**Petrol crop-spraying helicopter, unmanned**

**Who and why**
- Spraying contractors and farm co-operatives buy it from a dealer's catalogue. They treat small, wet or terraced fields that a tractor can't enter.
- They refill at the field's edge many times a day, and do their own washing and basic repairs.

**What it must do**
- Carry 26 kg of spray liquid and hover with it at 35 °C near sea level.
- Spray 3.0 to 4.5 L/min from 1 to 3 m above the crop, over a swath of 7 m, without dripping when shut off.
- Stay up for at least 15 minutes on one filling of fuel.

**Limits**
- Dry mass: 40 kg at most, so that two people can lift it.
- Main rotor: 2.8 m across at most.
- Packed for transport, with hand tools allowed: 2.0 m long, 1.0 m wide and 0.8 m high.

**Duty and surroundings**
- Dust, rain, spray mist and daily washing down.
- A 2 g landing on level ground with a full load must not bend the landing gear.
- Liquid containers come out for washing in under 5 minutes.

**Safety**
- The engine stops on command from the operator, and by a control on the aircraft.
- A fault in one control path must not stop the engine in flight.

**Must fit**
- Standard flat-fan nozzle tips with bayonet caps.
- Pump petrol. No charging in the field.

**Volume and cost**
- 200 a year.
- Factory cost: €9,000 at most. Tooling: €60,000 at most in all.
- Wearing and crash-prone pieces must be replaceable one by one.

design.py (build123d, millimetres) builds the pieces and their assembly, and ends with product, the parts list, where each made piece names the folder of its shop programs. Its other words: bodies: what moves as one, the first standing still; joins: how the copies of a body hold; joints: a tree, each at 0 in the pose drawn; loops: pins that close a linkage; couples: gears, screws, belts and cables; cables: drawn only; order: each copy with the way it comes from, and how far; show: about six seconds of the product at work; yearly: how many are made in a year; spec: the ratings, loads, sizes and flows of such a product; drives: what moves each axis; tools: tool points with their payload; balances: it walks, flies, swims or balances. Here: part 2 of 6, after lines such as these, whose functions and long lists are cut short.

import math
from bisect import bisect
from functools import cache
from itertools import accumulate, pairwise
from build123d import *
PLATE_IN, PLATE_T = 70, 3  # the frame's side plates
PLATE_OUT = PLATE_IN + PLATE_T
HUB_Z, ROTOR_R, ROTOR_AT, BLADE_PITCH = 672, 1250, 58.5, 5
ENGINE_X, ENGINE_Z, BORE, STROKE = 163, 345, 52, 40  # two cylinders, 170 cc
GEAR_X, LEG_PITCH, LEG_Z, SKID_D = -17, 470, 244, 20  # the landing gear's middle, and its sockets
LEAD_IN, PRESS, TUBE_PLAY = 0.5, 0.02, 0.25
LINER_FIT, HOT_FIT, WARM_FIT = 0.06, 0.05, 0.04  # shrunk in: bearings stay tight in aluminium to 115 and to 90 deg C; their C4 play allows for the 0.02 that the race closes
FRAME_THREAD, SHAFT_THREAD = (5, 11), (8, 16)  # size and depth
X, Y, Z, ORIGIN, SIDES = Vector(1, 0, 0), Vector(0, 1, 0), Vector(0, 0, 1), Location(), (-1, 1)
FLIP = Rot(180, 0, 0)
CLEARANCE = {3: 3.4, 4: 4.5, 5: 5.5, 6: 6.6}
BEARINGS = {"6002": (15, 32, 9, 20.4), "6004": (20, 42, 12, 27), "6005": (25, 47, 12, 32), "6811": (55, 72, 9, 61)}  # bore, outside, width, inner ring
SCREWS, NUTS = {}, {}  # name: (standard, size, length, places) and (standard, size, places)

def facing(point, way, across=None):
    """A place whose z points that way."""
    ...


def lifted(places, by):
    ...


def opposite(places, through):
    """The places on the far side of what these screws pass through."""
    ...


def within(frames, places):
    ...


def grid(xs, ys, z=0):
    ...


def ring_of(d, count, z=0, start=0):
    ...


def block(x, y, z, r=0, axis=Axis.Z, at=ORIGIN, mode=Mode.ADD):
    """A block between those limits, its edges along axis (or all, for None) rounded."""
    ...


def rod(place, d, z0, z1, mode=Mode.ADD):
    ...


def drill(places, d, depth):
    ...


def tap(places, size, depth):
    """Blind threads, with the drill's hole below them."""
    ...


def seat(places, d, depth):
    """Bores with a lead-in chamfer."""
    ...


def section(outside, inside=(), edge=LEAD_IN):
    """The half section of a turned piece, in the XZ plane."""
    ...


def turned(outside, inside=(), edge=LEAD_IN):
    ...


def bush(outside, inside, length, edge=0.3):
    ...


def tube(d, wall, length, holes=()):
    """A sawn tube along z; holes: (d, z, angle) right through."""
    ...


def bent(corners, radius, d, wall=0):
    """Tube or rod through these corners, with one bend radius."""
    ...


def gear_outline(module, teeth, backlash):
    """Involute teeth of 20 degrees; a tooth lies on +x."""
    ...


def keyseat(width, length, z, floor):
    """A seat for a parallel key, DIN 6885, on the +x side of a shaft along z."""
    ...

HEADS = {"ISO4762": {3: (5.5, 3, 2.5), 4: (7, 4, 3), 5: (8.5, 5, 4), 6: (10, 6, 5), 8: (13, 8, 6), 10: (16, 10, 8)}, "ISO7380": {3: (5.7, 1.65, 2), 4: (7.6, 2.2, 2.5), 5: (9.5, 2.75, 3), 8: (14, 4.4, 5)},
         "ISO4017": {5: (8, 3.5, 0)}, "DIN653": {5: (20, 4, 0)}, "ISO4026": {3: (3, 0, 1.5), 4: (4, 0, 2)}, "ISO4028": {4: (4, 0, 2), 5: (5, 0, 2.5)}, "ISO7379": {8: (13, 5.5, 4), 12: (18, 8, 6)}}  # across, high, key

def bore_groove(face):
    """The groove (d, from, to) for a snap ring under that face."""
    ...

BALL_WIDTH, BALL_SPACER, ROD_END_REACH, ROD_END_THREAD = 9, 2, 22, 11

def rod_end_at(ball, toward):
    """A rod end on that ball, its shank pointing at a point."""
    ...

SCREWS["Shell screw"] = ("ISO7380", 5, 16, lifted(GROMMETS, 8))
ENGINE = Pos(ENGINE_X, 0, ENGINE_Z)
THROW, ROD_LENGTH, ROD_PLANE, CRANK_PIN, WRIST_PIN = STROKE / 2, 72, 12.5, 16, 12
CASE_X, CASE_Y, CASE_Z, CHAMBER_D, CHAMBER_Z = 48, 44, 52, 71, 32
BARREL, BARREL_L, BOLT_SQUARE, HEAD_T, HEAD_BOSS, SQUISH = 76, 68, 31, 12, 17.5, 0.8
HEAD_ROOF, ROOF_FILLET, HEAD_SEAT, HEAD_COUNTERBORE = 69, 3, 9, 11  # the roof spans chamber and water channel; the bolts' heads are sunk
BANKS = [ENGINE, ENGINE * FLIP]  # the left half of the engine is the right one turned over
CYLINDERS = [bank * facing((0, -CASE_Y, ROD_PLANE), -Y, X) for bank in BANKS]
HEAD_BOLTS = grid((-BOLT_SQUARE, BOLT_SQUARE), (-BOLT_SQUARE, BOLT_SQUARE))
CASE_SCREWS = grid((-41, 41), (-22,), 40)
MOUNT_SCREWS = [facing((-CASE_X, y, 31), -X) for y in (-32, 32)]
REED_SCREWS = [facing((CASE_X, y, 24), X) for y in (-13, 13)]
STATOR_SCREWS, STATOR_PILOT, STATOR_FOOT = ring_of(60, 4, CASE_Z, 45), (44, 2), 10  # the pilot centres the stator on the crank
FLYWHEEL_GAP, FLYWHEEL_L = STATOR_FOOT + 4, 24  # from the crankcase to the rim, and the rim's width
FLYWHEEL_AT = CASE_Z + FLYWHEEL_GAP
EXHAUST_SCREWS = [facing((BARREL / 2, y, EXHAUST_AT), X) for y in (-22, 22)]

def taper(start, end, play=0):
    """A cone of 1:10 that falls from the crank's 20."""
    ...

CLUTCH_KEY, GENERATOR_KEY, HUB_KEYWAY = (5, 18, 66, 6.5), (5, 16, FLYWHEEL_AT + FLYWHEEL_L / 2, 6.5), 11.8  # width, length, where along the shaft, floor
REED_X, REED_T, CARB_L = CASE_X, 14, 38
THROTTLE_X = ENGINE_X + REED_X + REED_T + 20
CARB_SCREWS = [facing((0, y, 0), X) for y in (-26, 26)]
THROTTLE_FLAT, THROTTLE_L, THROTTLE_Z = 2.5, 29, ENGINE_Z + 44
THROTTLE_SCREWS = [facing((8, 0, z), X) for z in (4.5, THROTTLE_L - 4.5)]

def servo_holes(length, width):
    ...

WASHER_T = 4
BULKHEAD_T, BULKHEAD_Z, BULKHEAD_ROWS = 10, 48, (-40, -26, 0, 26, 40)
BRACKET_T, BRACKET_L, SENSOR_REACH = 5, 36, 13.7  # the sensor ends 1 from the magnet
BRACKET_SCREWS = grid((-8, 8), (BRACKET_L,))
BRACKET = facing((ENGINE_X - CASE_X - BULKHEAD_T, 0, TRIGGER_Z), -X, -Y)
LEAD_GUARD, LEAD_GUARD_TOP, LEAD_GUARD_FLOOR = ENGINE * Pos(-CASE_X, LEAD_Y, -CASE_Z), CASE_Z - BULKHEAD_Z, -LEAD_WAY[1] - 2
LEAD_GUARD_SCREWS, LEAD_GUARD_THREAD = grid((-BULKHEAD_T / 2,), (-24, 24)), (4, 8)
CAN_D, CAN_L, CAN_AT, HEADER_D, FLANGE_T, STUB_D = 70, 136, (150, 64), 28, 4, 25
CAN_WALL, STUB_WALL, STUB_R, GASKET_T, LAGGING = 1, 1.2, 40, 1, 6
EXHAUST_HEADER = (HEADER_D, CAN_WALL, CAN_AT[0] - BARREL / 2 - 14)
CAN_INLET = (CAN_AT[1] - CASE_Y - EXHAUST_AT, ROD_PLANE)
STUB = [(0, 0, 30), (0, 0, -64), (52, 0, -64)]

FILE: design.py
def make_exhaust_flange(t=FLANGE_T):
    with BuildPart() as flange:
        with BuildSketch():
            RectangleRounded(58, 38, 12)
            Circle(HEADER_D / 2 + 0.1, mode=Mode.SUBTRACT)
            with Locations([(p.position.Y, 0) for p in EXHAUST_SCREWS]):
                Circle(CLEARANCE[5] / 2, mode=Mode.SUBTRACT)
        extrude(amount=t)
    return flange.part


def make_muffler_can():
    with BuildPart() as can:
        add(tube(CAN_D, CAN_WALL, CAN_L))
        drill([facing((-CAN_D / 2, CAN_INLET[0], CAN_L / 2 + CAN_INLET[1]), -X)], HEADER_D + 0.2, CAN_D / 2)
    return can.part


def make_can_end(hole=0):
    with BuildPart() as end:
        with BuildSketch():
            Circle(CAN_D / 2)
            if hole:
                Circle(hole / 2 + 0.1, mode=Mode.SUBTRACT)
        extrude(amount=CAN_WALL)
    return end.part


def make_exhaust_header():
    return tube(*EXHAUST_HEADER)


def make_exhaust_stub():
    return bent(STUB, STUB_R, STUB_D, STUB_WALL)


def make_muffler_jacket(side):
    """Silica mat in bright foil, laced round can and header; at 450 deg C inside, its skin stays near 150 and radiates little."""
    half, header = CAN_L / 2 + CAN_WALL, facing((0, -side * CAN_INLET[0], -side * ROD_PLANE), -X)
    with BuildPart() as jacket:
        rod(ORIGIN, CAN_D + 2 * LAGGING, -half - LAGGING, half + LAGGING)
        fillet(jacket.edges().filter_by(GeomType.CIRCLE), LAGGING)
        rod(header, HEADER_D + 2 * LAGGING, 0, EXHAUST_HEADER[2] - 2)
        rod(ORIGIN, CAN_D + 0.1, -half - 0.05, half + 0.05, Mode.SUBTRACT)
        rod(header, HEADER_D + 0.1, 0, CAN_AT[0], Mode.SUBTRACT)
        rod(ORIGIN, STUB_D + 1, -CAN_L, 0, Mode.SUBTRACT)
    return jacket.part


PIN_REACH = math.sqrt(ROD_LENGTH ** 2 - THROW ** 2)  # the crank stands at mid stroke
CRANK_ENDS = [ENGINE, ENGINE * Rot(0, 180, 0)]
CRANK_PINS = [end * Pos(THROW, 0, ROD_PLANE) for end in CRANK_ENDS]
PISTONS = [c * Pos(Z=PIN_REACH - CASE_Y) for c in CYLINDERS]
CON_RODS = [facing(pin.position, Z, piston.position - pin.position) for pin, piston in zip(CRANK_PINS, PISTONS)]
WRISTS = [Pos(piston.position) for piston in PISTONS]
HEADS_AT = lifted(CYLINDERS, BARREL_L)
GENERATOR, FLYWHEEL = (CRANK_ENDS[1] * Pos(Z=z) for z in (CASE_Z, FLYWHEEL_AT))
CARBURETTOR = ENGINE * Pos(REED_X + REED_T, 0)
THROTTLE = Pos(THROTTLE_X, 0, 0) * Rot(Z=40)
SCREWS["Crankcase screw"] = ("ISO4762", 6, 50, within(BANKS, CASE_SCREWS))
SCREWS["Head bolt"] = ("ISO4762", 6, 90, within(lifted(HEADS_AT, HEAD_SEAT), HEAD_BOLTS))
SCREWS["Engine screw"] = ("ISO4762", 6, 20, lifted(within(BANKS, MOUNT_SCREWS), BULKHEAD_T))
SCREWS["Reed screw"] = ("ISO4762", 5, 16, lifted(within(BANKS, REED_SCREWS), REED_T - 6))
SCREWS["Carburettor screw"] = ("ISO4762", 5, 16, lifted(within([CARBURETTOR], CARB_SCREWS), 6))
SCREWS["Stator screw"] = ("ISO4762", 5, 12, lifted(within(BANKS[1:], STATOR_SCREWS), 4))
SCREWS["Lead guard screw"] = ("ISO7380", 4, 20, within([LEAD_GUARD * Pos(Z=LEAD_GUARD_FLOOR)], [p * FLIP for p in LEAD_GUARD_SCREWS]))
SCREWS["Exhaust bolt"] = ("ISO4017", 5, 14, lifted(within(CYLINDERS, EXHAUST_SCREWS), GASKET_T + FLANGE_T))
SCREWS["Bracket screw"] = ("ISO4762", 4, 12, within([BRACKET], lifted(BRACKET_SCREWS, BRACKET_T)))
SCREWS["Coupling set screw"] = ("ISO4026", 3, 5, [THROTTLE * Pos(Z=THROTTLE_Z) * p * Pos(Z=-0.5) for p in THROTTLE_SCREWS])


# ---------------------------------------------------------------- clutch, belt (25:40) and gears (20:80), 6.4:1 in all
MODULE, PINION_TEETH, WHEEL_TEETH, BACKLASH = 1.5, 20, 80, 0.08
LAY_X = MODULE * (PINION_TEETH + WHEEL_TEETH) / 2
SUMP_Z, FLOOR_Z, GEARBOX_TOP, JOINT_T, GEAR_GASKET_T = 351, 368, 396, 0.4, 0.5
COVER_Z = GEARBOX_TOP + JOINT_T
BELT_PITCH, BELT_WIDTH, BELT_T, SMALL_TEETH, LARGE_TEETH = 8, 20, 2.6, 25, 40  # HTD 8M, 440 long
PULLEY_Z, PULLEY_W, LARGE_W = 430.5, 24, 22
DECK_Z, DECK_T = 474, 10
DECK_TOP, TOP_BEARING_Z = DECK_Z + DECK_T, DECK_Z - 6
ROTOR = Rot(Z=ROTOR_AT)
LAYSHAFT = Pos(LAY_X, 0, 0) * Rot(Z=180 / PINION_TEETH)
LUGS, LUG_Z = (48, -50), 372
COVER_SCREWS = [*grid(LUGS, (-60, 60)), Pos(-71, 0), *grid((LAY_X + 16,), (-23, 23))]
COVER_DOWELS = [Pos(55, -50), Pos(-57, 50)]
DOWEL_SLOT = (6, 4)  # long, wide: of two dowels one stands in a reamed hole and the other in a slot that points at it
COVER_SLOT = COVER_DOWELS[1] * Rot(Z=(COVER_DOWELS[0].position - COVER_DOWELS[1].position).get_signed_angle(X))
LUG_THREADS = [facing((x + dx, s * PLATE_IN, LUG_Z), s * Y) for s in SIDES for x in LUGS for dx in (-6, 6)]
LUG_DOWELS = [facing((x + dx, s * PLATE_IN, LUG_Z + 12), s * Y) for s in SIDES for x, dx in zip(LUGS, (6, -6))]
JACKS, FRAME_DOWEL = [facing((LUGS[0] + 12, s * 54, LUG_Z + 7), X) for s in SIDES], (4, 7.6)  # the dowels' holes: diameter, depth
DRAIN, BREATHER, PICKUP = Pos(45, -25, SUMP_Z), Pos(-50, -20), Pos(0, 37)
ANVIL_WAYS, SUMP_CAP = grid((0, LAY_X), (0,), SUMP_Z), (28, 4)  # an anvil backs each shaft through these while its upper bearing is pressed on; caps close them
PICKUP_REACH = 15  # to 1.5 over the gear's web, whose six holes it counts


def gearbox_outline(cavity=False):
    with BuildSketch() as outline:
        Circle(PLATE_IN - 0.5)
        with Locations((LAY_X, 0)):
            Circle(27)
        with Locations([(x, 0) for x in LUGS]):
            Rectangle(24, 2 * PLATE_IN)
        with Locations(COVER_SCREWS[4:]):
            Circle(6)
        fillet([v for v in outline.vertices() if 1 < abs(v.Y) < PLATE_IN - 0.1], 4.5)
        if cavity:
            Circle(64.5, mode=Mode.SUBTRACT)
            with Locations((LAY_X, 0)):
                Circle(20, mode=Mode.SUBTRACT)
    return outline.sketch


def make_gear_case():
    with BuildPart() as case:
        extrude(Pos(Z=FLOOR_Z - 4) * gearbox_outline(), 4)
        extrude(Pos(Z=FLOOR_Z) * gearbox_outline(True), GEARBOX_TOP - FLOOR_Z)
        for place, d in ((ORIGIN, 56), (Pos(LAY_X, 0), 40), (Pos(Z=-SUMP_Z) * DRAIN, 16)):
            rod(place, d, SUMP_Z, FLOOR_Z - 4)
        for x, (_, outside, width, _) in ((0, BEARINGS["6005"]), (LAY_X, BEARINGS["6002"])):
            seat([Pos(x, 0, FLOOR_Z)], outside - WARM_FIT, width)
        drill([Pos(Z=FLOOR_Z)], BEARINGS["6005"][3] + 6, FLOOR_Z - SUMP_Z - SUMP_CAP[1])  # clears the inner ring
        seat([way * FLIP for way in ANVIL_WAYS], SUMP_CAP[0], FLOOR_Z - SUMP_Z)
        drill([DRAIN * FLIP], 8, FLOOR_Z - SUMP_Z)
        tap(lifted(COVER_SCREWS, GEARBOX_TOP), 4, 9)
        drill(lifted(COVER_DOWELS, GEARBOX_TOP), 4, 9)
        tap(LUG_THREADS + JACKS, *FRAME_THREAD)
        drill(LUG_DOWELS, *FRAME_DOWEL)
    return case.part


def make_sump_cap():
    d, thick = SUMP_CAP
    return turned([(d, 0, thick)], [(d - 4, 1.5, thick)])


def make_gear_gasket():
    with BuildPart() as gasket:
        extrude(gearbox_outline(True), GEAR_GASKET_T)
        drill(lifted(COVER_SCREWS + COVER_DOWELS, GEAR_GASKET_T), CLEARANCE[4], GEAR_GASKET_T)
    return gasket.part


COVER_T = 5


def make_gear_cover():
    with BuildPart() as cover:
        extrude(gearbox_outline(), COVER_T)
        rod(ORIGIN, 50, COVER_T, 10)
        rod(Pos(LAY_X, 0), 47, COVER_T, 22)
        seat([FLIP], 42, 7)  # shaft seal 30 x 42 x 7
        drill([FLIP], 32, 10)
        seat([Pos(LAY_X, 0) * FLIP], 42 - WARM_FIT, 12)  # bearing 6004
        drill([Pos(LAY_X, 0) * FLIP], 35, 20)  # shaft seal 25 x 35 x 7
        drill([Pos(LAY_X, 0) * FLIP], 27, 22)
        drill(lifted(COVER_SCREWS, COVER_T), CLEARANCE[4], COVER_T)
        drill(lifted(COVER_DOWELS[:1], COVER_T), DOWEL_SLOT[1], COVER_T)
        with BuildSketch(COVER_SLOT):
            SlotOverall(*DOWEL_SLOT)
        extrude(amount=COVER_T, mode=Mode.SUBTRACT)
        drill(lifted([BREATHER, PICKUP], COVER_T), 8, COVER_T)
    return cover.part


def make_plug(reach, height):
    """M8 plug, breather or sensor with a hexagon."""
    with BuildPart() as plug:
        revolve(section([(8, -reach, 0), (9, 0, height)]), Axis.Z)
        with BuildSketch():
            RegularPolygon(6, 6, major_radius=False)
        extrude(amount=4)
    return plug.part


WHEEL_TOP, MAST_TOP, CROSS_BOLT_Z, CROSS_BOLT_HOLE, MAST_FIT, DRIVER_Z = 392, 657, 640, 8, 25, 619
MAST_NECK = MAST_FIT - 0.04  # above its seat the top bearing slides, as do the collar and the hub
MAST = [(25, FLOOR_Z - 12, WHEEL_TOP), (30, WHEEL_TOP, TOP_BEARING_Z), (25, TOP_BEARING_Z, TOP_BEARING_Z + 13), (MAST_NECK, TOP_BEARING_Z + 13, MAST_TOP)]
SPRAG_Z, DIMPLE, DIMPLE_SIZE = PULLEY_Z + 5, facing((-MAST_FIT / 2, 0, DRIVER_Z), -X), (3.55, 1.8)
MAST_KEY, SPRAG_KEY = (8, 22, 380, 8.5), (6, 20, SPRAG_Z + 7, 7.5)  # the freewheel takes a low key, DIN 6885-3, over its whole width


def make_mast():
    with BuildPart() as mast:
        revolve(section(MAST), Axis.Z)
        keyseat(*MAST_KEY)
        drill([facing((0, 15, CROSS_BOLT_Z), Y)], CROSS_BOLT_HOLE, 30)
        drill([DIMPLE], *DIMPLE_SIZE)  # for the dog point of the driver's set screw
    return mast.part


WHEEL_FACE, WHEEL_KEYWAY = (372, 390), 15.8
WHEEL = ([(31, FLOOR_Z, WHEEL_FACE[0] - 2), (40, WHEEL_FACE[0] - 2, WHEEL_FACE[0]), (MODULE * (WHEEL_TEETH + 2), *WHEEL_FACE), (40, WHEEL_FACE[1], WHEEL_TOP)], [(25 - WARM_FIT, FLOOR_Z, WHEEL_TOP)])


def make_main_gear(teeth=True):
    """Shrunk on the mast, where it holds 250 N m without its key."""
    with BuildPart() as gear:
        revolve(section(*WHEEL), Axis.Z)
        for z in (WHEEL_FACE[0], WHEEL_FACE[1] - 5):
            add(bush(104, 41, 5, 0).moved(Pos(Z=z)), mode=Mode.SUBTRACT)
        drill(ring_of(74, 6, WHEEL_TOP, 30), 24, 24)
        if teeth:
            extrude(Pos(Z=FLOOR_Z) * gear_outline(MODULE, WHEEL_TEETH, BACKLASH), 24, dir=Z, mode=Mode.INTERSECT)
            block((0, WHEEL_KEYWAY), (-4, 4), (FLOOR_Z, WHEEL_TOP), mode=Mode.SUBTRACT)
    return gear.part


PINION_FACE = (371, 391)
PINION = [(15, FLOOR_Z - 9, FLOOR_Z), (20, FLOOR_Z, PINION_FACE[0]), (MODULE * (PINION_TEETH + 2), *PINION_FACE), (25.5, PINION_FACE[1], COVER_Z), (20, COVER_Z, SPRAG_Z + 13.5)]
SLEEVE = ([(25, 0, SPRAG_Z - COVER_Z - 12)], [(20.04, 0, SPRAG_Z - COVER_Z - 12)])


def make_pinion_shaft(teeth=True):
    with BuildPart() as shaft:
        revolve(section(PINION), Axis.Z)
        if teeth:
            extrude(Pos(Z=SUMP_Z) * gear_outline(MODULE, PINION_TEETH, BACKLASH), 120, dir=Z, mode=Mode.INTERSECT)
        keyseat(*SPRAG_KEY)
        tap([Pos(Z=PINION[-1][2])], *SHAFT_THREAD)
    return shaft.part


def make_seal_sleeve():
    return turned(*SLEEVE)


SPRAG_PIN, PIN_SEAT = Pos(47 / 2, 0), 3.06


def make_sprag():
    """Both rings are keyed. Drawn as one piece, driving; it overruns when the engine stops"""
    with BuildPart() as sprag:
        add(bush(47, 20, 14))
        drill([SPRAG_PIN * Pos(Z=14)], PIN_SEAT, 14)
        block((0, 11.6), (-3, 3), (0, 14), mode=Mode.SUBTRACT)
    return sprag.part


def pulley_d(teeth):
    return teeth * BELT_PITCH / math.pi - 1.37


def pulley_grooves(teeth):
    with BuildSketch() as grooves:
        with PolarLocations(pulley_d(teeth) / 2 + 1.4, teeth):
            SlotOverall(10, 5.4)
    return grooves.sketch


SPRAG_SEAT = 18  # the freewheel lies on the belt's middle, between a shoulder and a snap ring
SPRAG_GROOVE = bore_groove(SPRAG_SEAT - 14)
PIN_MOUTH = (5, SPRAG_SEAT - 14)  # the pin's seat is wider below the freewheel, to clear the cutter's shank
LARGE_PULLEY = ([(pulley_d(LARGE_TEETH), 0, LARGE_W)], [(47 - WARM_FIT, 0, SPRAG_SEAT), (42, SPRAG_SEAT, LARGE_W)])
DRUM_BEARING, DRUM_PILOT = (35, 15.9), (29, 4)  # bearing 3202, shrunk into the pulley; the drum's spigot is pressed into the same bore's other end
DRUM_BEARING_Z = PULLEY_W - DRUM_BEARING[1]
SMALL_PULLEY = ([(pulley_d(SMALL_TEETH), 0, PULLEY_W)], [(DRUM_PILOT[0], 0, DRUM_BEARING_Z), (DRUM_BEARING[0] - WARM_FIT, DRUM_BEARING_Z, PULLEY_W)])
DRUM_SCREWS, PULLEY_SCREWS, PULLEY_FLANGE_T = within([FLIP], ring_of(45, 4)), ring_of(45, 4, 0, 45), 2


def make_large_pulley():
    with BuildPart() as pulley:
        revolve(section(*LARGE_PULLEY), Axis.Z)
        extrude(pulley_grooves(LARGE_TEETH), LARGE_W, mode=Mode.SUBTRACT)
        drill(ring_of(71, 9, LARGE_W, 20), 15, LARGE_W)
        rod(ORIGIN, *SPRAG_GROOVE, Mode.SUBTRACT)
        drill([SPRAG_PIN * FLIP], PIN_SEAT, SPRAG_SEAT)
        drill([SPRAG_PIN * FLIP], *PIN_MOUTH)
    return pulley.part


def make_small_pulley():
    with BuildPart() as pulley:
        revolve(section(*SMALL_PULLEY), Axis.Z)
        extrude(pulley_grooves(SMALL_TEETH), PULLEY_W, mode=Mode.SUBTRACT)
        tap(DRUM_SCREWS + lifted(PULLEY_SCREWS, PULLEY_W), 4, 11)
    return pulley.part


def make_pulley_flange():
    """It has screws of its own, and goes on after the belt."""
    with BuildPart() as flange:
        add(bush(72, 29, PULLEY_FLANGE_T, 0))
        drill(lifted(PULLEY_SCREWS, PULLEY_FLANGE_T), CLEARANCE[4], PULLEY_FLANGE_T)
    return flange.part


def make_belt():
    """Drawn without its teeth"""
    with BuildPart() as belt:
        with BuildSketch():
            for more, mode in ((BELT_T, Mode.ADD), (0.01, Mode.SUBTRACT)):
                large, small, span = pulley_d(LARGE_TEETH) / 2 + more, pulley_d(SMALL_TEETH) / 2 + more, ENGINE_X - LAY_X
                lean = math.asin((large - small) / span)
                a, b = (Vector(x + r * math.sin(lean), r * math.cos(lean)) for x, r in ((0, large), (span, small)))
                with BuildLine():
                    ThreePointArc(a, (-large, 0), (a.X, -a.Y))
                    Line((a.X, -a.Y), (b.X, -b.Y))
                    ThreePointArc((b.X, -b.Y), (span + small, 0), b)
                    Line(b, a)
                make_face(mode=mode)
        extrude(amount=BELT_WIDTH, dir=Z)
    return belt.part


DRUM = ([(84, -30, 0), (DRUM_PILOT[0] + WARM_FIT, 0, DRUM_PILOT[1])], [(78, -30, -4.5), (24, -4.5, DRUM_PILOT[1])])
CLUTCH_Z, CLUTCH_L = ENGINE_Z + 53, 26.5
DRUM_SPACER = ([(20, 0, 14.1)], [(15.04, 0, 14.1)])


def make_drum_spacer():
    return turned(*DRUM_SPACER)


def make_clutch_drum():
    with BuildPart() as drum:
        revolve(section(*DRUM), Axis.Z)
        drill(lifted(DRUM_SCREWS, 4.5), CLEARANCE[4], 4.5)
    return drum.part


def make_clutch():
    """Three lined shoes, drawn swung out against the drum; at idle their springs hold them clear"""
    with BuildPart() as clutch:
        revolve(section([(30, 0, 4), (77.98, 4, 23), (30, 23, CLUTCH_L)], [taper(0, CLUTCH_L, 0.02)]), Axis.Z)
        for place in ring_of(0, 3, 0, 60):
            block((17, 40), (-2, 2), (4, 23), at=place, mode=Mode.SUBTRACT)
        drill(ring_of(52, 3, 23), 12, 19)
        block((0, HUB_KEYWAY), (-2.5, 2.5), (0, CLUTCH_L), mode=Mode.SUBTRACT)
    return clutch.part


PULLEY = Pos(ENGINE_X, 0, PULLEY_Z)
END_WASHERS = [FLYWHEEL * Pos(Z=FLYWHEEL_L), PULLEY * Pos(Z=PULLEY_W), LAYSHAFT * Pos(Z=SPRAG_Z + 14)]
SCREWS["Shaft screw"] = ("ISO7380", 8, 16, lifted(END_WASHERS, WASHER_T))
SCREWS["Pulley screw"] = ("ISO7380", 4, 10, within([PULLEY * Pos(Z=PULLEY_W + PULLEY_FLANGE_T)], PULLEY_SCREWS))
SCREWS["Drum screw"] = ("ISO7380", 4, 14, within([PULLEY], lifted(DRUM_SCREWS, 4.5)))
SCREWS["Jack screw"] = ("ISO4017", 5, 50, lifted(JACKS, BRACKET.position.X - JACKS[0].position.X - HEADS["ISO4017"][5][1]))
NUTS["Jack nut"] = ("ISO10511", 5, JACKS)
SCREWS["Cover screw"] = ("ISO4762", 4, 12, lifted(COVER_SCREWS, COVER_Z + COVER_T))

# ---------------------------------------------------------------- servos and swashplate
SWASH_Z, SWASH_R, HORN, SERVO_Z, SERVO = 556, 64, 25, DECK_TOP + 24, (64, 30, 44, 8)
SWASH_ARMS, LINK_R, LINK_Z = (60, -60, 180), 47, 23.5
SWASH_BALLS = [Rot(Z=a) * facing((SWASH_R, 0, SWASH_Z), X) for a in SWASH_ARMS]
HORN_BALLS = [facing((ball.position.X, ball.position.Y, SERVO_Z), way, along) for ball, way, along in zip(SWASH_BALLS, (Y, -Y, -Y), (X, X, -X))]
HORN_T = 5
SERVOS = [ball * Pos(HORN, 0, -BALL_WIDTH / 2 - HORN_T - 1) for ball in HORN_BALLS]
SERVO_HOLES = servo_holes(*SERVO[:2])
MOUNT_T, MOUNT_BASE, MOUNT_FEET = 10, 3.7, (-45.5, 45.5)
SERVO_MOUNTS = [Pos(*tuple((servo * Pos((SERVO[0] - SERVO[1]) / 2, 0, -10 - MOUNT_T / 2)).position)[:2], DECK_TOP) for servo in SERVOS]
DECK_ENDS, DECK_SCREWS = (-160, 128), (-135, -25, 25, 114)
GUIDE_Y, SLEEVE_SCREWS = -64, ring_of(56, 2, 0, 90)
GUIDE_SCREWS = grid((-7, 7), (GUIDE_Y,))
GUIDE_THREADS = [Pos(p.position.X, 0) * FLIP for p in GUIDE_SCREWS]
DECK_THREADS = [facing((x, s * PLATE_IN, DECK_T / 2), s * Y) for s in SIDES for x in DECK_SCREWS]
DECK_DOWELS = [facing((x, s * PLATE_IN, DECK_T / 2), s * Y) for s in SIDES for x in (-150, 103)]
MOUNT_THREADS = [facing((p.position.X - (SERVO[0] - SERVO[1]) / 2, MOUNT_T / 2, SERVO_Z - DECK_TOP + p.position.Y), Y) for p in SERVO_HOLES]


def make_deck():
    with BuildPart() as deck:
        block(DECK_ENDS, (-PLATE_IN, PLATE_IN), (0, DECK_T))
        rod(ORIGIN, 58, -6, 0)
        for x, y in (((-148, -42), (-50, 12)), ((-122, -38), (38, 62)), ((42, 116), (-20, 20)), ((36, 102), (40, 62)), ((36, 102), (-62, -40))):
            block(x, y, (0, DECK_T), 7, mode=Mode.SUBTRACT)
        seat([Pos(Z=-6) * FLIP], 47 - PRESS, 12)  # bearing 6005
        drill([Pos(Z=DECK_T)], 38, DECK_T)
        tap(DECK_THREADS, *FRAME_THREAD)
        drill(DECK_DOWELS, *FRAME_DOWEL)
        drill(within([Pos(Z=DECK_T - DECK_TOP) * m for m in SERVO_MOUNTS], grid(MOUNT_FEET, (0,))), 4, DECK_T)
        tap(lifted(SLEEVE_SCREWS, DECK_T), 4, 7)
        drill(lifted(GUIDE_SCREWS, DECK_T), CLEARANCE[4], DECK_T)
    return deck.part


def make_servo_mount():
    half, high = SERVO[0] / 2, SERVO_Z - DECK_TOP
    with BuildPart() as mount:
        block((-half - 18, half + 18), (-MOUNT_T / 2, MOUNT_T / 2), (0, MOUNT_BASE))
        block((-half - 9, half + 9), (-MOUNT_T / 2, MOUNT_T / 2), (0, high + 13))
        block((-half - 0.5, half + 0.5), (-MOUNT_T, MOUNT_T), (MOUNT_BASE, high + 20), mode=Mode.SUBTRACT)
        drill(MOUNT_THREADS, 4, MOUNT_T)
        drill(grid(MOUNT_FEET, (0,), MOUNT_BASE), CLEARANCE[4], MOUNT_BASE)
    return mount.part


def make_servo_horn():
    with BuildPart() as horn:
        with BuildSketch(Plane.XY.offset(1)):
            Circle(8)
            SlotArc(Edge.make_line((0, 0), (-HORN, 0)), 10)
        extrude(amount=HORN_T)
        drill([Pos(Z=HORN_T - 0.5)], SERVO[3], HORN_T)
        drill([Pos(Z=HORN_T + 1)], CLEARANCE[3], HORN_T)
        drill([Pos(-HORN, 0, HORN_T + 1)], 4, HORN_T)
    return horn.part


GUIDE_SLEEVE = ([(66, 0, 3.5), (29.95, 3.5, SWASH_Z + 24 - DECK_TOP)], [(26, 0, SWASH_Z + 24 - DECK_TOP)])


def make_guide_sleeve():
    with BuildPart() as sleeve:
        revolve(section(*GUIDE_SLEEVE), Axis.Z)
        drill(lifted(SLEEVE_SCREWS, 3.5), CLEARANCE[4], 3.5)
    return sleeve.part


SLINGER_Z = DECK_TOP + GUIDE_SLEEVE[0][1][2] + 0.5


def make_slinger():
    """It turns with the mast and overhangs the guide sleeve, so that no water runs down to the top bearing, which is sealed and greased for life."""
    return bush(34, 24, 3)


def make_swash_guide():
    high = SWASH_Z + 26 - DECK_TOP
    with BuildPart() as guide:
        block((-12, 12), (-4, 4), (0, high))
        block((-2.6, 2.6), (-4, 4), (high - 52, high + 10), 2.55, Axis.Y, mode=Mode.SUBTRACT)
        tap(GUIDE_THREADS, 4, 10)
    return guide.part


def make_swash_ball():
    """Spherical plain bearing GE30: 30 x 47, the ball 22 and the race 18 wide. It only centres the swashplate; the links carry it."""
    with BuildPart() as ball:
        Sphere(20.35)
        block((-25, 25), (-25, 25), (-11, 11), mode=Mode.INTERSECT)
        drill([Pos(Z=11)], 30, 22)
    return ball.part


def make_swash_race():
    with BuildPart() as race:
        revolve(section([(47, -9, 9)], [(30, -9, 9)]), Axis.Z)
        Sphere(20.38, mode=Mode.SUBTRACT)
    return race.part


ARM_END = SWASH_R - BALL_WIDTH / 2
ARM_THREADS, PIN_HOLE = [Rot(Z=a) * facing((ARM_END, 0, 0), X) for a in SWASH_ARMS], facing((0, -46, 0), -Y)
RING_FOOT, RACE_GROOVE, GUIDE_PIN_BORE = -12.5, bore_groove(-9), 5 - PRESS  # a snap ring in the foot holds the ball's race up; the guide pin's hole is reamed small
FIXED_RING, SNAP_GROOVE = ([(56, RING_FOOT, -9), (124, -9, 4), (60, 4, 10), (55 + PRESS, 10, 22.5)], [(47 - 2 * PRESS, RING_FOOT, 9), (44, 9, 22.5)]), (53.8, 19, 20.6)

def make_fixed_ring():
    with BuildPart() as ring:
        revolve(section(*FIXED_RING), Axis.Z)
        with BuildSketch(Plane.XY.offset(RING_FOOT)) as star:
            Circle(32)
            for angle, reach in (*((a, ARM_END) for a in SWASH_ARMS), (-90, -PIN_HOLE.position.Y)):
                with Locations(Rot(Z=angle) * Pos(reach / 2, 0)):
                    Rectangle(reach, 10)
            fillet([v for v in star.vertices() if abs(Vector(v).length - 32) < 0.01 and (abs(v.Y) > 1)], 3.2)
        extrude(amount=36, mode=Mode.INTERSECT)
        rod(ORIGIN, *RACE_GROOVE, Mode.SUBTRACT)
        add(bush(60, SNAP_GROOVE[0], SNAP_GROOVE[2] - SNAP_GROOVE[1], 0).moved(Pos(Z=SNAP_GROOVE[1])), mode=Mode.SUBTRACT)
        tap(ARM_THREADS, 4, 9)
        drill([PIN_HOLE], GUIDE_PIN_BORE, 16)
    return ring.part


def make_snap_ring():
    with BuildPart() as ring:
        add(bush(58.4, SNAP_GROOVE[0] + 0.04, 1.5, 0))
        block((0, 30), (-2, 2), (0, 2), mode=Mode.SUBTRACT)
    return ring.part


RETAINER_T, RETAINER_SCREWS = 2, within([Pos(Z=10) * FLIP], ring_of(80, 4, 0, 45))
TURNING_RING = ([(88, 10, 28)], [(72 - 2 * PRESS, 10, 19), (62, 19, 28)])
RING_BALLS = [Rot(Z=a) * facing((LINK_R, 0, LINK_Z), X) for a in (-90, 90, 0)]


def make_turning_ring():
    with BuildPart() as ring:
        revolve(section(*TURNING_RING), Axis.Z)
        for ball in RING_BALLS:
            block((-20, 20), (-20, 20), (-BALL_WIDTH / 2, 5), at=ball, mode=Mode.SUBTRACT)
        drill(lifted(RING_BALLS, -BALL_WIDTH / 2), 4, 12)
        tap(RETAINER_SCREWS, 3, 7.5)
    return ring.part


def make_retainer():
    """Holds the bearing's outer ring against the pull of the pitch links."""
    with BuildPart() as retainer:
        add(bush(88, 67, RETAINER_T, 0))
        drill([Pos(p.position.X, p.position.Y, RETAINER_T) for p in RETAINER_SCREWS], CLEARANCE[3], RETAINER_T)
    return retainer.part


DRIVER_PIVOT, DRIVER_ARM, DRIVER_LINK, NECK_Z = 24, 25, 40, 626
FORKS = ((-7, 8), (DRIVER_ARM - 9, DRIVER_ARM + 7))
COLLAR_SCREW, PIVOT_HOLE, DRIVER_PIN_BORE = facing((-19, 0, 0), -X), 3.05, 3 - PRESS
PHASE_PIN, PHASE_HOLE = Pos(0, 15.75), (3, 5.6)  # this dowel clocks the collar to the hub


def make_driver_collar():
    with BuildPart() as collar:
        with BuildSketch() as outline:
            Circle(19)
            with Locations((DRIVER_PIVOT / 2 + 2, 0)):
                Rectangle(DRIVER_PIVOT + 4, 7.9)
            fillet([v for v in outline.vertices() if 18 < v.X < 18.9], 1.6)
        extrude(amount=NECK_Z - DRIVER_Z, both=True)
        block((DRIVER_PIVOT - 3, 40), (-10, 10), (4, 10), mode=Mode.SUBTRACT)
        block((DRIVER_PIVOT - 3, 40), (-10, 10), (-10, -4), mode=Mode.SUBTRACT)
        seat([Pos(Z=NECK_Z - DRIVER_Z)], MAST_FIT, 14)
        drill([facing((DRIVER_PIVOT, 5, 0), Y)], PIVOT_HOLE, 10)
        drill([COLLAR_SCREW], 5, 8)
        drill([PHASE_PIN * Pos(Z=NECK_Z - DRIVER_Z)], *PHASE_HOLE)
    return collar.part


def make_driver_arm():
    with BuildPart() as arm:
        with BuildSketch(Plane.XZ):
            SlotArc(Edge.make_line((0, 0), (DRIVER_ARM, 0)), 7)
        extrude(amount=8, both=True)
        for x in FORKS:
            block(x, (-4, 4), (-4, 4), 2.1, mode=Mode.SUBTRACT)
        drill([facing((x, 8, 0), Y) for x in (0, DRIVER_ARM)], DRIVER_PIN_BORE, 16)
    return arm.part


EYE_REACH = DRIVER_LINK - ROD_END_REACH


def make_driver_eye():
    with BuildPart() as eye:
        block((-3.5, EYE_REACH), (-3.95, 3.95), (-3.5, 3.5))
        drill([facing((0, 4, 0), Y)], PIVOT_HOLE, 8)
        tap([facing((EYE_REACH, 0, 0), X)], 4, 10)
    return eye.part


# ---------------------------------------------------------------- rotor head
HEAD = ROTOR * Pos(Z=HUB_Z)
HUB_HALF, HUB_HIGH, NECK_D, DAMPER = 40, 18, 42, (26, 14)  # the spindle's bolts squeeze the dampers by 2 into these seats, by way of the collars and spacers
HUB = ([(NECK_D, NECK_Z - HUB_Z, -HUB_HIGH), (90, -HUB_HIGH, HUB_HIGH)], [(MAST_FIT, NECK_Z - HUB_Z, MAST_TOP - HUB_Z)])
CROSS_BOLT, SPOT_FACE, FITTED_WASHER = facing((0, 19, CROSS_BOLT_Z - HUB_Z), Y), 14, 3
HUB_WIDE, HUB_RECESS = NECK_D / 2 + 0.5, (24, 1)
HUB_PLUGS = [facing((0, s * (HUB_WIDE - HUB_RECESS[1]), 0), s * Y) for s in SIDES]  # they close the dampers' grease holes


def make_hub():
    with BuildPart() as hub:
        revolve(section(*HUB), Axis.Z)
        block((-HUB_HALF, HUB_HALF), (-HUB_WIDE, HUB_WIDE), (-60, 60), 8, mode=Mode.INTERSECT)
        seat([facing((s * HUB_HALF, 0, 0), s * X) for s in SIDES], *DAMPER)
        drill([facing((HUB_HALF, 0, 0), X)], 17, 2 * HUB_HALF)
        drill(lifted(HUB_PLUGS, HUB_RECESS[1]), *HUB_RECESS)
        drill(HUB_PLUGS, 5, 13)
        drill([CROSS_BOLT], CROSS_BOLT_HOLE, 40)
        drill(lifted([CROSS_BOLT, *opposite([CROSS_BOLT], 38)], 4), SPOT_FACE, 4)
        drill([PHASE_PIN * Pos(Z=NECK_Z - HUB_Z) * FLIP], *PHASE_HOLE)
    return hub.part


GRIP_START, FORK_X, BLADE_BOLT_X, FORK_GAP, GRIP_HALF, BARREL_STEP = 44, 104, 120, 26.1, (21, 21), (76, 2)
# Seal, needle bearing, sleeve and needle bearing go in from the hub's side of the grip's shoulder. Thrust bearing, collar and cap go in through the fork, whose cheeks the bore hollows
STACK, NEEDLE_D, JOURNAL_D, THRUST_D, THRUST_WASHER = list(accumulate((GRIP_START, 4, 12, 10, 12, 2, 10))), 26, 20, 35, 2.75  # bearings HK 2012 and 81104
SPINDLE_D, SPINDLE_END, SPINDLE_THREAD, SEAT_EDGE, BLADE_BOLT_HOLE = 14.97, 86, (10, 22), 0.2, 12
SPINDLE = [(SPINDLE_D, -SPINDLE_END, SPINDLE_END)]
GRIP = ([(35, GRIP_START, GRIP_START + 6), (47, GRIP_START + 6, BLADE_BOLT_X + 17)], [(NEEDLE_D - 0.03, GRIP_START, STACK[4]), (22, *STACK[4:6]), (THRUST_D, STACK[5], BLADE_BOLT_X + 17)])
ARM_SCREWS = [facing((x, -GRIP_HALF[0], 0), -Y) for x in (60.5, 79)]
GREASE_SCREWS, GREASE_WASHER = [facing((91, 0, s * GRIP_HALF[1]), s * Z) for s in SIDES], 1
COLLAR_FLOOR, COLLAR_FACE, COLLAR_L, CAP_L = 5, STACK[-1] - SPINDLE_END, 15, 7
THRUST_COLLAR = ([(JOURNAL_D - 0.02, 0, COLLAR_FACE), (33, COLLAR_FACE, COLLAR_FACE + 2.5), (30, COLLAR_FACE + 2.5, COLLAR_L)], [(10.5, 0, COLLAR_FLOOR), (16.5, COLLAR_FLOOR, COLLAR_L)])
ALONG_X = Rot(0, 90, 0)


def make_spindle():
    with BuildPart() as spindle:
        revolve(section(SPINDLE, edge=SEAT_EDGE), Axis.Z)
        tap([Pos(Z=SPINDLE_END), FLIP * Pos(Z=SPINDLE_END)], *SPINDLE_THREAD)
    return spindle.part


def make_thrust_collar():
    """Hardened. It centres and backs the thrust bearing, and its bolt clamps it on the spindle's end with 30 kN, twice the blade's pull."""
    return turned(*THRUST_COLLAR, SEAT_EDGE)


def make_grip_cap():
    """Keeps the grease in."""
    return turned([(THRUST_D, 0, CAP_L)], [(THRUST_D - 4, 0, CAP_L - 1.5)])


def make_grip():
    (wide, high), (step_x, step) = GRIP_HALF, BARREL_STEP
    with BuildPart() as grip:
        add(turned(*GRIP).moved(ALONG_X))
        with BuildSketch() as plan:
            Polygon((GRIP_START - 1, -wide), (BLADE_BOLT_X + 16, -wide), (BLADE_BOLT_X + 16, wide), (GRIP_START - 1, wide), align=None)
            fillet(plan.vertices().group_by(Axis.X)[-1], 16)
        extrude(amount=high, both=True, mode=Mode.INTERSECT)
        for s in SIDES:
            block((GRIP_START, step_x), (-wide, wide), (s * (high - step), s * high), mode=Mode.SUBTRACT)
        block((FORK_X, 200), (-30, 30), (-FORK_GAP / 2, FORK_GAP / 2), mode=Mode.SUBTRACT)
        drill([Pos(BLADE_BOLT_X, 0, high)], BLADE_BOLT_HOLE, 2 * high)
        drill(ARM_SCREWS, 5, 9)
        drill(GREASE_SCREWS, 4, 5)
    return grip.part


ARM_T, ARM_TIP = 6, LINK_R - BALL_WIDTH / 2 - BALL_SPACER


def make_pitch_arm():
    root = -GRIP_HALF[0]
    with BuildPart() as arm:
        with BuildSketch() as plan:
            Polygon((86, root), (51, root), (22, 8.5 - ARM_TIP), (-5, 8.5 - ARM_TIP), (-5, -ARM_TIP), (23, -ARM_TIP), (54, root - ARM_T), (86, root - ARM_T), align=None)
            fillet([v for v in plan.vertices() if 0 < v.X < 60], 8)
        extrude(amount=6, both=True)
        drill(lifted(ARM_SCREWS, ARM_T), CLEARANCE[5], ARM_T)
        drill([facing((0, -ARM_TIP, 0), -Y)], 4, 8.5)
    return arm.part


GRIP_SLEEVE = ([(NEEDLE_D - 0.06, 0, STACK[3] - STACK[2])], [(JOURNAL_D + 2, 0, STACK[3] - STACK[2])])
SPACER_L, SPACER_FLANGE, RACE_D = SPINDLE_END - HUB_HALF, GRIP_START - HUB_HALF - 0.3, JOURNAL_D - 0.01
SPINDLE_SPACER = ([(22, 0, 1.5), (33, 1.5, SPACER_FLANGE), ((JOURNAL_D + 1, RACE_D), SPACER_FLANGE, SPACER_FLANGE + 0.5), (RACE_D, SPACER_FLANGE + 0.5, SPACER_L)], [(15, 0, SPACER_L)])
CHORD, BLADE_T, BOLT_BEHIND, ROOT_T, CUFF, BUSH_PROUD, TIP_T = 95, 11.5, 29, 10, (100, 30, 5), 2.7, 2
BLADE_L, ROOT_R, BUSH_SEAT = ROTOR_R - BLADE_BOLT_X - TIP_T, CUFF[1] / 2, 16
ROOT_FLAT = CUFF[0] - ROOT_R + 2
RIVETS, RIVET_D = grid((26, 42, 58, 74), (-4.5,)), 5  # through both cuffs and the blade's solid nose
TIP_SCREWS, TIP_DRAIN = grid((-18, -8), (0,)), Pos(38, 0)


def make_grip_sleeve():
    return turned(*GRIP_SLEEVE)


def make_spindle_spacer():
    """The needle bearings' inner race. It runs right through the grip and takes the damper's preload to the collar; its flange stands 0.3 off the grip."""
    return turned(*SPINDLE_SPACER)


def airfoil():
    """NACA 0012 with a trailing edge of 1; the leading edge lies toward -y."""
    shares = [(1 - math.cos(math.pi * k / 28)) / 2 for k in range(29)]
    upper = [(c * CHORD - BOLT_BEHIND, 5 * BLADE_T * (0.2969 * c ** 0.5 - 0.126 * c - 0.3516 * c ** 2 + 0.2843 * c ** 3 - 0.0948 * c ** 4)) for c in shares]
    return upper[::-1] + [(y, -z) for y, z in upper[1:]]


HOLLOW = [(0, 3.5), (21, 3.5), (37, 2.25), (53, 0.6)]  # across the blade, half height: behind the solid nose, within skins of 1.4 or more
ROOT_NECK, ROOT_FLARE, PLUG_END = 45, 60, 135


def blade_hollow(less=0):
    with BuildSketch() as hollow:
        Polygon(*((y, -z) for y, z in HOLLOW), *HOLLOW[::-1], align=None)
        fillet(hollow.vertices().group_by(Axis.X)[0], 3.3)
        fillet(hollow.vertices().group_by(Axis.X)[-1], 0.5)
        if less:
            offset(amount=-less)
    return hollow.face()


def make_blade_core():
    """Closes the hollow at the root."""
    with BuildPart() as core:
        extrude(Plane.YZ * blade_hollow(0.05), PLUG_END, dir=X)
        split(bisect_by=Plane((ROOT_NECK, ROOT_R, 0), z_dir=X.rotate(Axis.Z, -ROOT_FLARE)), keep=Keep.TOP)
    return core.part


def blade_section():
    with BuildSketch() as profile:
        with BuildLine():
            for start, end in pairwise((0, 20, 26, 30, 36, 56)):  # flank, shoulder, nose, shoulder, flank
                Spline(*airfoil()[start:end + 1])
            Line(airfoil()[-1], airfoil()[0])
        make_face()
    return profile.face()


def make_blade_tip():
    with BuildPart() as tip:
        extrude(blade_section(), TIP_T, dir=Z)
        drill(lifted(TIP_SCREWS, TIP_T), CLEARANCE[3], TIP_T)
        drill([TIP_DRAIN * Pos(Z=TIP_T)], 2, TIP_T)
    return tip.part


BLADE_END = facing((BLADE_L, 0, 0), X, Y)


def blade_plan():
    with BuildSketch() as plan:
        lead, trail = -BOLT_BEHIND - 1, CHORD - BOLT_BEHIND + 1
        flare = ROOT_NECK + (trail - ROOT_R) * math.tan(math.radians(ROOT_FLARE))
        Polygon((-ROOT_R, -ROOT_R), (30, -ROOT_R), (100, lead), (BLADE_L + 1, lead), (BLADE_L + 1, trail), (flare, trail), (ROOT_NECK, ROOT_R), (-ROOT_R, ROOT_R), align=None)
        fillet(plan.vertices().group_by(Axis.X)[0], ROOT_R - 0.1)
        fillet([v for v in plan.vertices() if 20 < v.X < 50], 30)
    return plan.sketch


def make_blade():
    with BuildPart() as blade:
        extrude(Plane.YZ.offset(-ROOT_R - 1) * (blade_section() - blade_hollow()), BLADE_L + ROOT_R + 1, dir=X)
        extrude(blade_plan(), 10, both=True, mode=Mode.INTERSECT)
        for s in SIDES:
            block((-30, ROOT_FLAT), (-40, 80), (s * ROOT_T / 2, s * 10), mode=Mode.SUBTRACT)
        drill([Pos(Z=10)], BUSH_SEAT, 20)
        drill(lifted(RIVETS, 10), RIVET_D + 0.1, 20)
        tap(within([BLADE_END], TIP_SCREWS), 3, 8)
    return blade.part


def make_blade_cuff():
    """The upper and the lower one carry the blade's pull from the rivets to the bush."""
    with BuildPart() as cuff:
        with BuildSketch():
            SlotArc(Edge.make_line((0, 0), (CUFF[0] - CUFF[1], 0)), CUFF[1])
            Circle(BUSH_SEAT / 2, mode=Mode.SUBTRACT)
            with Locations(RIVETS):
                Circle(RIVET_D / 2 + 0.05, mode=Mode.SUBTRACT)
        extrude(amount=CUFF[2])
    return cuff.part


def make_rivet(d, length):
    """Round head, drawn as it is set."""
    with BuildPart() as rivet:
        with BuildSketch(Plane.XZ):
            with BuildLine():
                RadiusArc((0, 0.6 * d), (0.875 * d, 0), 0.94 * d)
                Polyline((0.875 * d, 0), (d / 2, 0), (d / 2, -length), (0.875 * d, -length))
                RadiusArc((0.875 * d, -length), (0, -length - 0.6 * d), 0.94 * d)
                Line((0, -length - 0.6 * d), (0, 0.6 * d))
            make_face()
        revolve(axis=Axis.Z)
    return rivet.part


ROOT_HALF = ROOT_T / 2 + CUFF[2]
BUSH_HALF, LAG_WASHER_HOLE, BLADE_WASHER, SHOULDERS = ROOT_HALF + BUSH_PROUD, 16.5, 4, {"Hub bolt": 40, "Blade bolt": 45}
BLADE_BUSH = ([(BUSH_SEAT + PRESS, -BUSH_HALF, BUSH_HALF)], [(BLADE_BOLT_HOLE + 0.05, -BUSH_HALF, BUSH_HALF)])


def make_blade_bush():
    return turned(*BLADE_BUSH)


def make_lag_washer():
    """Its back lies in the hollow of the fork's cheek; the blade's cuff turns on its face."""
    with BuildPart() as washer:
        rod(facing((0, 0, -ROOT_HALF), X), THRUST_D - 0.1, -ROOT_R, ROOT_R)
        block((-ROOT_R, ROOT_R), (-13.5, 13.5), (0, ROOT_HALF), mode=Mode.INTERSECT)
        drill([FLIP], LAG_WASHER_HOLE, ROOT_HALF)
    return washer.part


HEAD_SIDES = [HEAD, HEAD * Rot(Z=180)]
GRIPS = [side * Rot(X=-BLADE_PITCH) for side in HEAD_SIDES]
BLADES = [grip * Pos(BLADE_BOLT_X, 0) for grip in GRIPS]
ARM_BALLS = [grip * facing((0, -LINK_R, 0), -Y) for grip in GRIPS]
TURNING_BALLS = within([ROTOR * Pos(Z=SWASH_Z)], RING_BALLS)
LINKS = [*zip(HORN_BALLS, SWASH_BALLS), *zip(TURNING_BALLS, ARM_BALLS)]  # three servo links, two pitch links
SERVO_STUD, PITCH_STUD, DRIVER_STUD = 24, 72, 18
DRIVER = ROTOR * Pos(DRIVER_PIVOT, 0, DRIVER_Z)


def driver_swing():
    """How far the driver's arm is turned down, so that its link reaches the ball."""
    dx, dz = LINK_R - DRIVER_PIVOT, DRIVER_Z - SWASH_Z - LINK_Z
    span = math.hypot(dx, dz)
    return math.degrees(math.atan2(dz, dx) - math.acos((DRIVER_ARM ** 2 + span ** 2 - DRIVER_LINK ** 2) / (2 * DRIVER_ARM * span)))


DRIVER_ARM_AT = DRIVER * Rot(Y=driver_swing())
KNEE = (DRIVER_ARM_AT * Pos(DRIVER_ARM, 0)).position
DRIVER_END = rod_end_at(TURNING_BALLS[2], KNEE)
LINK_BALLS = [*(ball for link in LINKS for ball in link), TURNING_BALLS[2]]
LINK_ENDS = [*(rod_end_at(a, b.position) for link in LINKS for a, b in (link, link[::-1])), DRIVER_END]


def in_grips(x):
    return [grip * Pos(x, 0) * ALONG_X for grip in GRIPS]


def on_spindle(x):
    return [side * Pos(x, 0) * ALONG_X for side in HEAD_SIDES]


SCREWS["Mount screw"] = ("ISO4762", 4, 12, within(SERVO_MOUNTS, grid(MOUNT_FEET, (0,), MOUNT_BASE)))
SCREWS["Servo screw"] = ("ISO7380", 4, 12, within(SERVOS, lifted(SERVO_HOLES, 3)))
SCREWS["Horn screw"] = ("ISO4762", 3, 8, lifted(SERVOS, HORN_T + 1))
SCREWS["Sleeve screw"] = ("ISO7380", 4, 8, lifted(SLEEVE_SCREWS, DECK_TOP + 3.5))
SCREWS["Guide screw"] = ("ISO4762", 4, 16, opposite(lifted(GUIDE_SCREWS, DECK_TOP), DECK_T))
SCREWS["Horn ball screw"] = ("ISO4762", 4, 14, lifted(HORN_BALLS, BALL_WIDTH / 2))
SCREWS["Ball screw"] = ("ISO7380", 4, 16, lifted(SWASH_BALLS + TURNING_BALLS + ARM_BALLS, BALL_WIDTH / 2))
SCREWS["Retainer screw"] = ("ISO7380", 3, 8, within([ROTOR * Pos(Z=SWASH_Z)], lifted(RETAINER_SCREWS, RETAINER_T)))
SCREWS["Collar set screw"] = ("ISO4028", 5, 8, [ROTOR * DIMPLE * Pos(Z=8 - DIMPLE_SIZE[1])])
SCREWS["Hub bolt"] = ("ISO7379", 8, SHOULDERS["Hub bolt"] + 11, [HEAD * CROSS_BOLT])  # the ground shoulders of hub and blade bolts run right through
SCREWS["Spindle bolt"] = ("ISO4762", 10, 25, on_spindle(SPINDLE_END + COLLAR_FLOOR))
SCREWS["Hub plug"] = ("ISO7380", 5, 8, within([HEAD], HUB_PLUGS))
SCREWS["Arm screw"] = ("ISO4762", 5, 12, within(GRIPS, lifted(ARM_SCREWS, ARM_T)))
SCREWS["Grease screw"] = ("ISO7380", 4, 4, within(GRIPS, lifted(GREASE_SCREWS, GREASE_WASHER)))
SCREWS["Blade bolt"] = ("ISO7379", 12, SHOULDERS["Blade bolt"] + 16, lifted(BLADES, GRIP_HALF[1]))
SCREWS["Tip screw"] = ("ISO7380", 3, 8, within(within(BLADES, [BLADE_END]), lifted(TIP_SCREWS, TIP_T)))
NUTS["Hub nut"] = ("ISO10511", 6, opposite(SCREWS["Hub bolt"][-1], 38 + FITTED_WASHER))
NUTS["Blade nut"] = ("ISO10511", 10, opposite(SCREWS["Blade bolt"][-1], 2 * GRIP_HALF[1] + BLADE_WASHER))


# ---------------------------------------------------------------- landing gear
BEND_R, SKID_WALL, SOCKET_SCREWS, SOCKET_L = 45, 1.5, (-18.5, 18.5), 30
LEG_TOP, TOE, HEEL_X = Vector(LEG_PITCH / 2, 160, LEG_Z), Vector(328, 277, SKID_D / 2), 306
HALF_SKID = [Vector(LEG_PITCH / 2, PLATE_OUT, LEG_Z), LEG_TOP, TOE, Vector(111, 238, SKID_D / 2), Vector(52, 190, 102)]
SKID = HALF_SKID + [Vector(-HEEL_X if p == TOE else -p.X, p.Y, p.Z) for p in HALF_SKID[::-1]]  # the left one, about the gear's middle
LEG_WAY, FOOT_WAY = (TOE - LEG_TOP).normalized(), (HALF_SKID[3] - TOE).normalized()
LEGS = [(top + (foot - top) * 0.393, (foot - top).normalized()) for top, foot in ((SKID[-2], SKID[-3]), (LEG_TOP, TOE))]  # rear and front: the tee's place, the leg's way
TEE = LEGS[1][0]
CROSS_WAY = Vector(0, LEG_WAY.Z, -LEG_WAY.Y).normalized()
CROSS_KNEE = TEE + CROSS_WAY * 74
CROSS_Z = CROSS_KNEE.Z
CROSS_TUBE = [Vector(0, s * p.Y, p.Z) for s, p in ((1, TEE + CROSS_WAY * 12), (1, CROSS_KNEE), (-1, CROSS_KNEE), (-1, TEE + CROSS_WAY * 12))]
REAR_X, FRONT_X = (GEAR_X + tee.X for tee, _ in LEGS)
TOE_ANGLE = (-LEG_WAY).get_angle(FOOT_WAY)
TOE_MIDDLE = (FOOT_WAY - LEG_WAY).normalized()
TOE_PLANE = facing(TOE + TOE_MIDDLE * (BEND_R / math.sin(math.radians(TOE_ANGLE / 2))), LEG_WAY.cross(-FOOT_WAY) * math.copysign(1, LEG_WAY.cross(-FOOT_WAY).Y), -TOE_MIDDLE)
HOOK_HOLES, HOOK_T = [Rot(Z=a) * Pos(BEND_R, 0) for a in (-58, -8)], 5


def handed(place, side):
    """A place of the left side as it stands on that side; its y turns over."""
    flip = lambda v: Vector(v.X, side * v.Y, v.Z)
    return facing(flip(place.position), flip(place.z_axis.direction), flip(place.x_axis.direction))


def skid_holes():
    """On the left skid: the wheel hook's two, and one in each end."""
    return lifted(within([TOE_PLANE], HOOK_HOLES), SKID_D / 2) + [Pos(s * LEG_PITCH / 2, PLATE_OUT + SOCKET_L - 9, LEG_Z + SKID_D / 2) for s in SIDES]


@cache
def make_skid_left():
    with BuildPart() as skid:
        add(bent(SKID, BEND_R, SKID_D, SKID_WALL))
        drill(lifted(skid_holes(), 1), CLEARANCE[4], SKID_D + 2)
    return skid.part


def make_skid_right():
    return mirror(make_skid_left(), Plane.XZ)


def make_cross_tube():
    return bent(CROSS_TUBE, BEND_R, SKID_D, SKID_WALL)


def make_wheel_hook():
    """Takes the axle of the ground-handling wheels."""
    jaw = Rot(Z=-25) * Pos(BEND_R + 27, 6)
    with BuildPart() as hook:
        with BuildSketch() as outline:
            SlotArc(Edge.make_three_point_arc(*(p.position for p in (HOOK_HOLES[0], Rot(Z=-33) * Pos(BEND_R, 0), HOOK_HOLES[1]))), 15)
            SlotArc(Edge.make_line((Rot(Z=-38) * Pos(BEND_R + 3, 0)).position, (jaw * Pos(-3, -15)).position), 13)
            SlotArc(Edge.make_three_point_arc(*((jaw * Pos(x, y)).position for x, y in ((-3, -15), (14, -6), (12, 17)))), 9)
            with Locations(HOOK_HOLES):
                Circle(2.5, mode=Mode.SUBTRACT)
        extrude(amount=HOOK_T)
    return hook.part


LEG_SOCKET = ([(50, 0, 4), (27, 4, SOCKET_L)], [(SKID_D + TUBE_PLAY, 0, SOCKET_L)])
SOCKET_BOLT = facing((0, 13.5, SOCKET_L - 9), Y)


def make_leg_socket():
    with BuildPart() as socket:
        revolve(section(*LEG_SOCKET), Axis.Z)
        drill(grid(SOCKET_SCREWS, (0,), 4), CLEARANCE[5], 4)
        drill([SOCKET_BOLT], CLEARANCE[4], 27)
    return socket.part


TEE_SCREW = Pos(15.5, 15.5, 7)


def make_tee_shell():
    """Half of a clamp for two 20 tubes: the leg runs along x, the branch along +y."""
    with BuildPart() as shell:
        rod(facing((0, 0, 0), X), 27, -24, 24)
        rod(facing((0, 0, 0), Y), 26.5, 0, 38)
        block((-20, 20), (0, 20), (0, 7), 4)
        drill([facing((30, 0, 0), X)], SKID_D, 60)
        drill([facing((0, 40, 0), Y)], SKID_D, 28.5)
        split(bisect_by=Plane.XY.offset(0.25), keep=Keep.TOP)
        drill([TEE_SCREW * Pos(Z=8)], 7.6, 8)
        drill([TEE_SCREW], CLEARANCE[4], 7)
        drill([Pos(-15.5, 15.5, 15)], 4, 15)
    return shell.part


SADDLE_SCREWS = grid((-16.5, 16.5), (0,), -8)


def make_saddle():
    """Pipe saddle for a 20 tube along y; its ears lie just off z = -10."""
    with BuildPart() as saddle:
        with BuildSketch(Plane.XZ):
            Circle(11.5)
            Rectangle(23, 9.5, align=(Align.CENTER, Align.MAX))
            with Locations((0, -8.75)):
                Rectangle(43, 1.5)
            Circle(10, mode=Mode.SUBTRACT)
            Rectangle(20, 12, align=(Align.CENTER, Align.MAX), mode=Mode.SUBTRACT)
            split(bisect_by=Plane.XZ.offset(9.5), keep=Keep.BOTTOM)
        extrude(amount=7, both=True)
        drill(SADDLE_SCREWS, CLEARANCE[4], 2)
    return saddle.part


LAMP_SADDLES = [facing((0, 0, 0), -X, Z)]
PUMP_SADDLES = [Pos(0, s * 24, 0) * FLIP for s in SIDES]
RADAR_SADDLES = [Pos(0, s * 48, 0) for s in SIDES]
FRONT_TUBE, REAR_TUBE = Pos(FRONT_X, 0, CROSS_Z), Pos(REAR_X, 0, CROSS_Z)


def saddle_threads(saddles):
    return lifted(within(saddles, SADDLE_SCREWS), -2)


def make_headlamp():
    """About the front cross tube's axis."""
    with BuildPart() as lamp:
        block((10, 26), (-14, 14), (-22, 22), 3, Axis.X)
        with BuildSketch(Plane.YZ.offset(24)):
            with Locations((0, -11)):
                SlotOverall(104, 40)
        extrude(amount=48)
        for x in (30, 37, 44, 51):
            block((x, x + 3), (-30, 30), (6, 12), mode=Mode.SUBTRACT)
        drill([facing((72, s * 32, -11), X) for s in SIDES], 24, 3)
        drill([facing((72, 0, -11), X)], 12, 2)
        drill(saddle_threads(LAMP_SADDLES), 4, 9)
    return lamp.part


COOLANT_PORTS = [facing((-42, 13 + s * 10, 47), -X) for s in SIDES]  # one to each cylinder


def make_water_pump():
    with BuildPart() as pump:
        block((-21, 21), (-33, 33), (24, 28), 3)
        for place in saddle_threads(PUMP_SADDLES):
            rod(place, 9, -15, 0)
        for s in SIDES:
            block((-14, 14), (s * 20, s * 28), (10, 25))
        axis = facing((0, 0, 47), Y)
        add(turned([(40, -44, 2), (46, 2, 24), (28, 24, 44), (17, 44, 62), (22, 62, 70), (14, 70, 88)], edge=1.5).moved(axis))
        for port in COOLANT_PORTS:
            rod(port, 14, -26, 0)
        drill(saddle_threads(PUMP_SADDLES), 4, 9)
    return pump.part
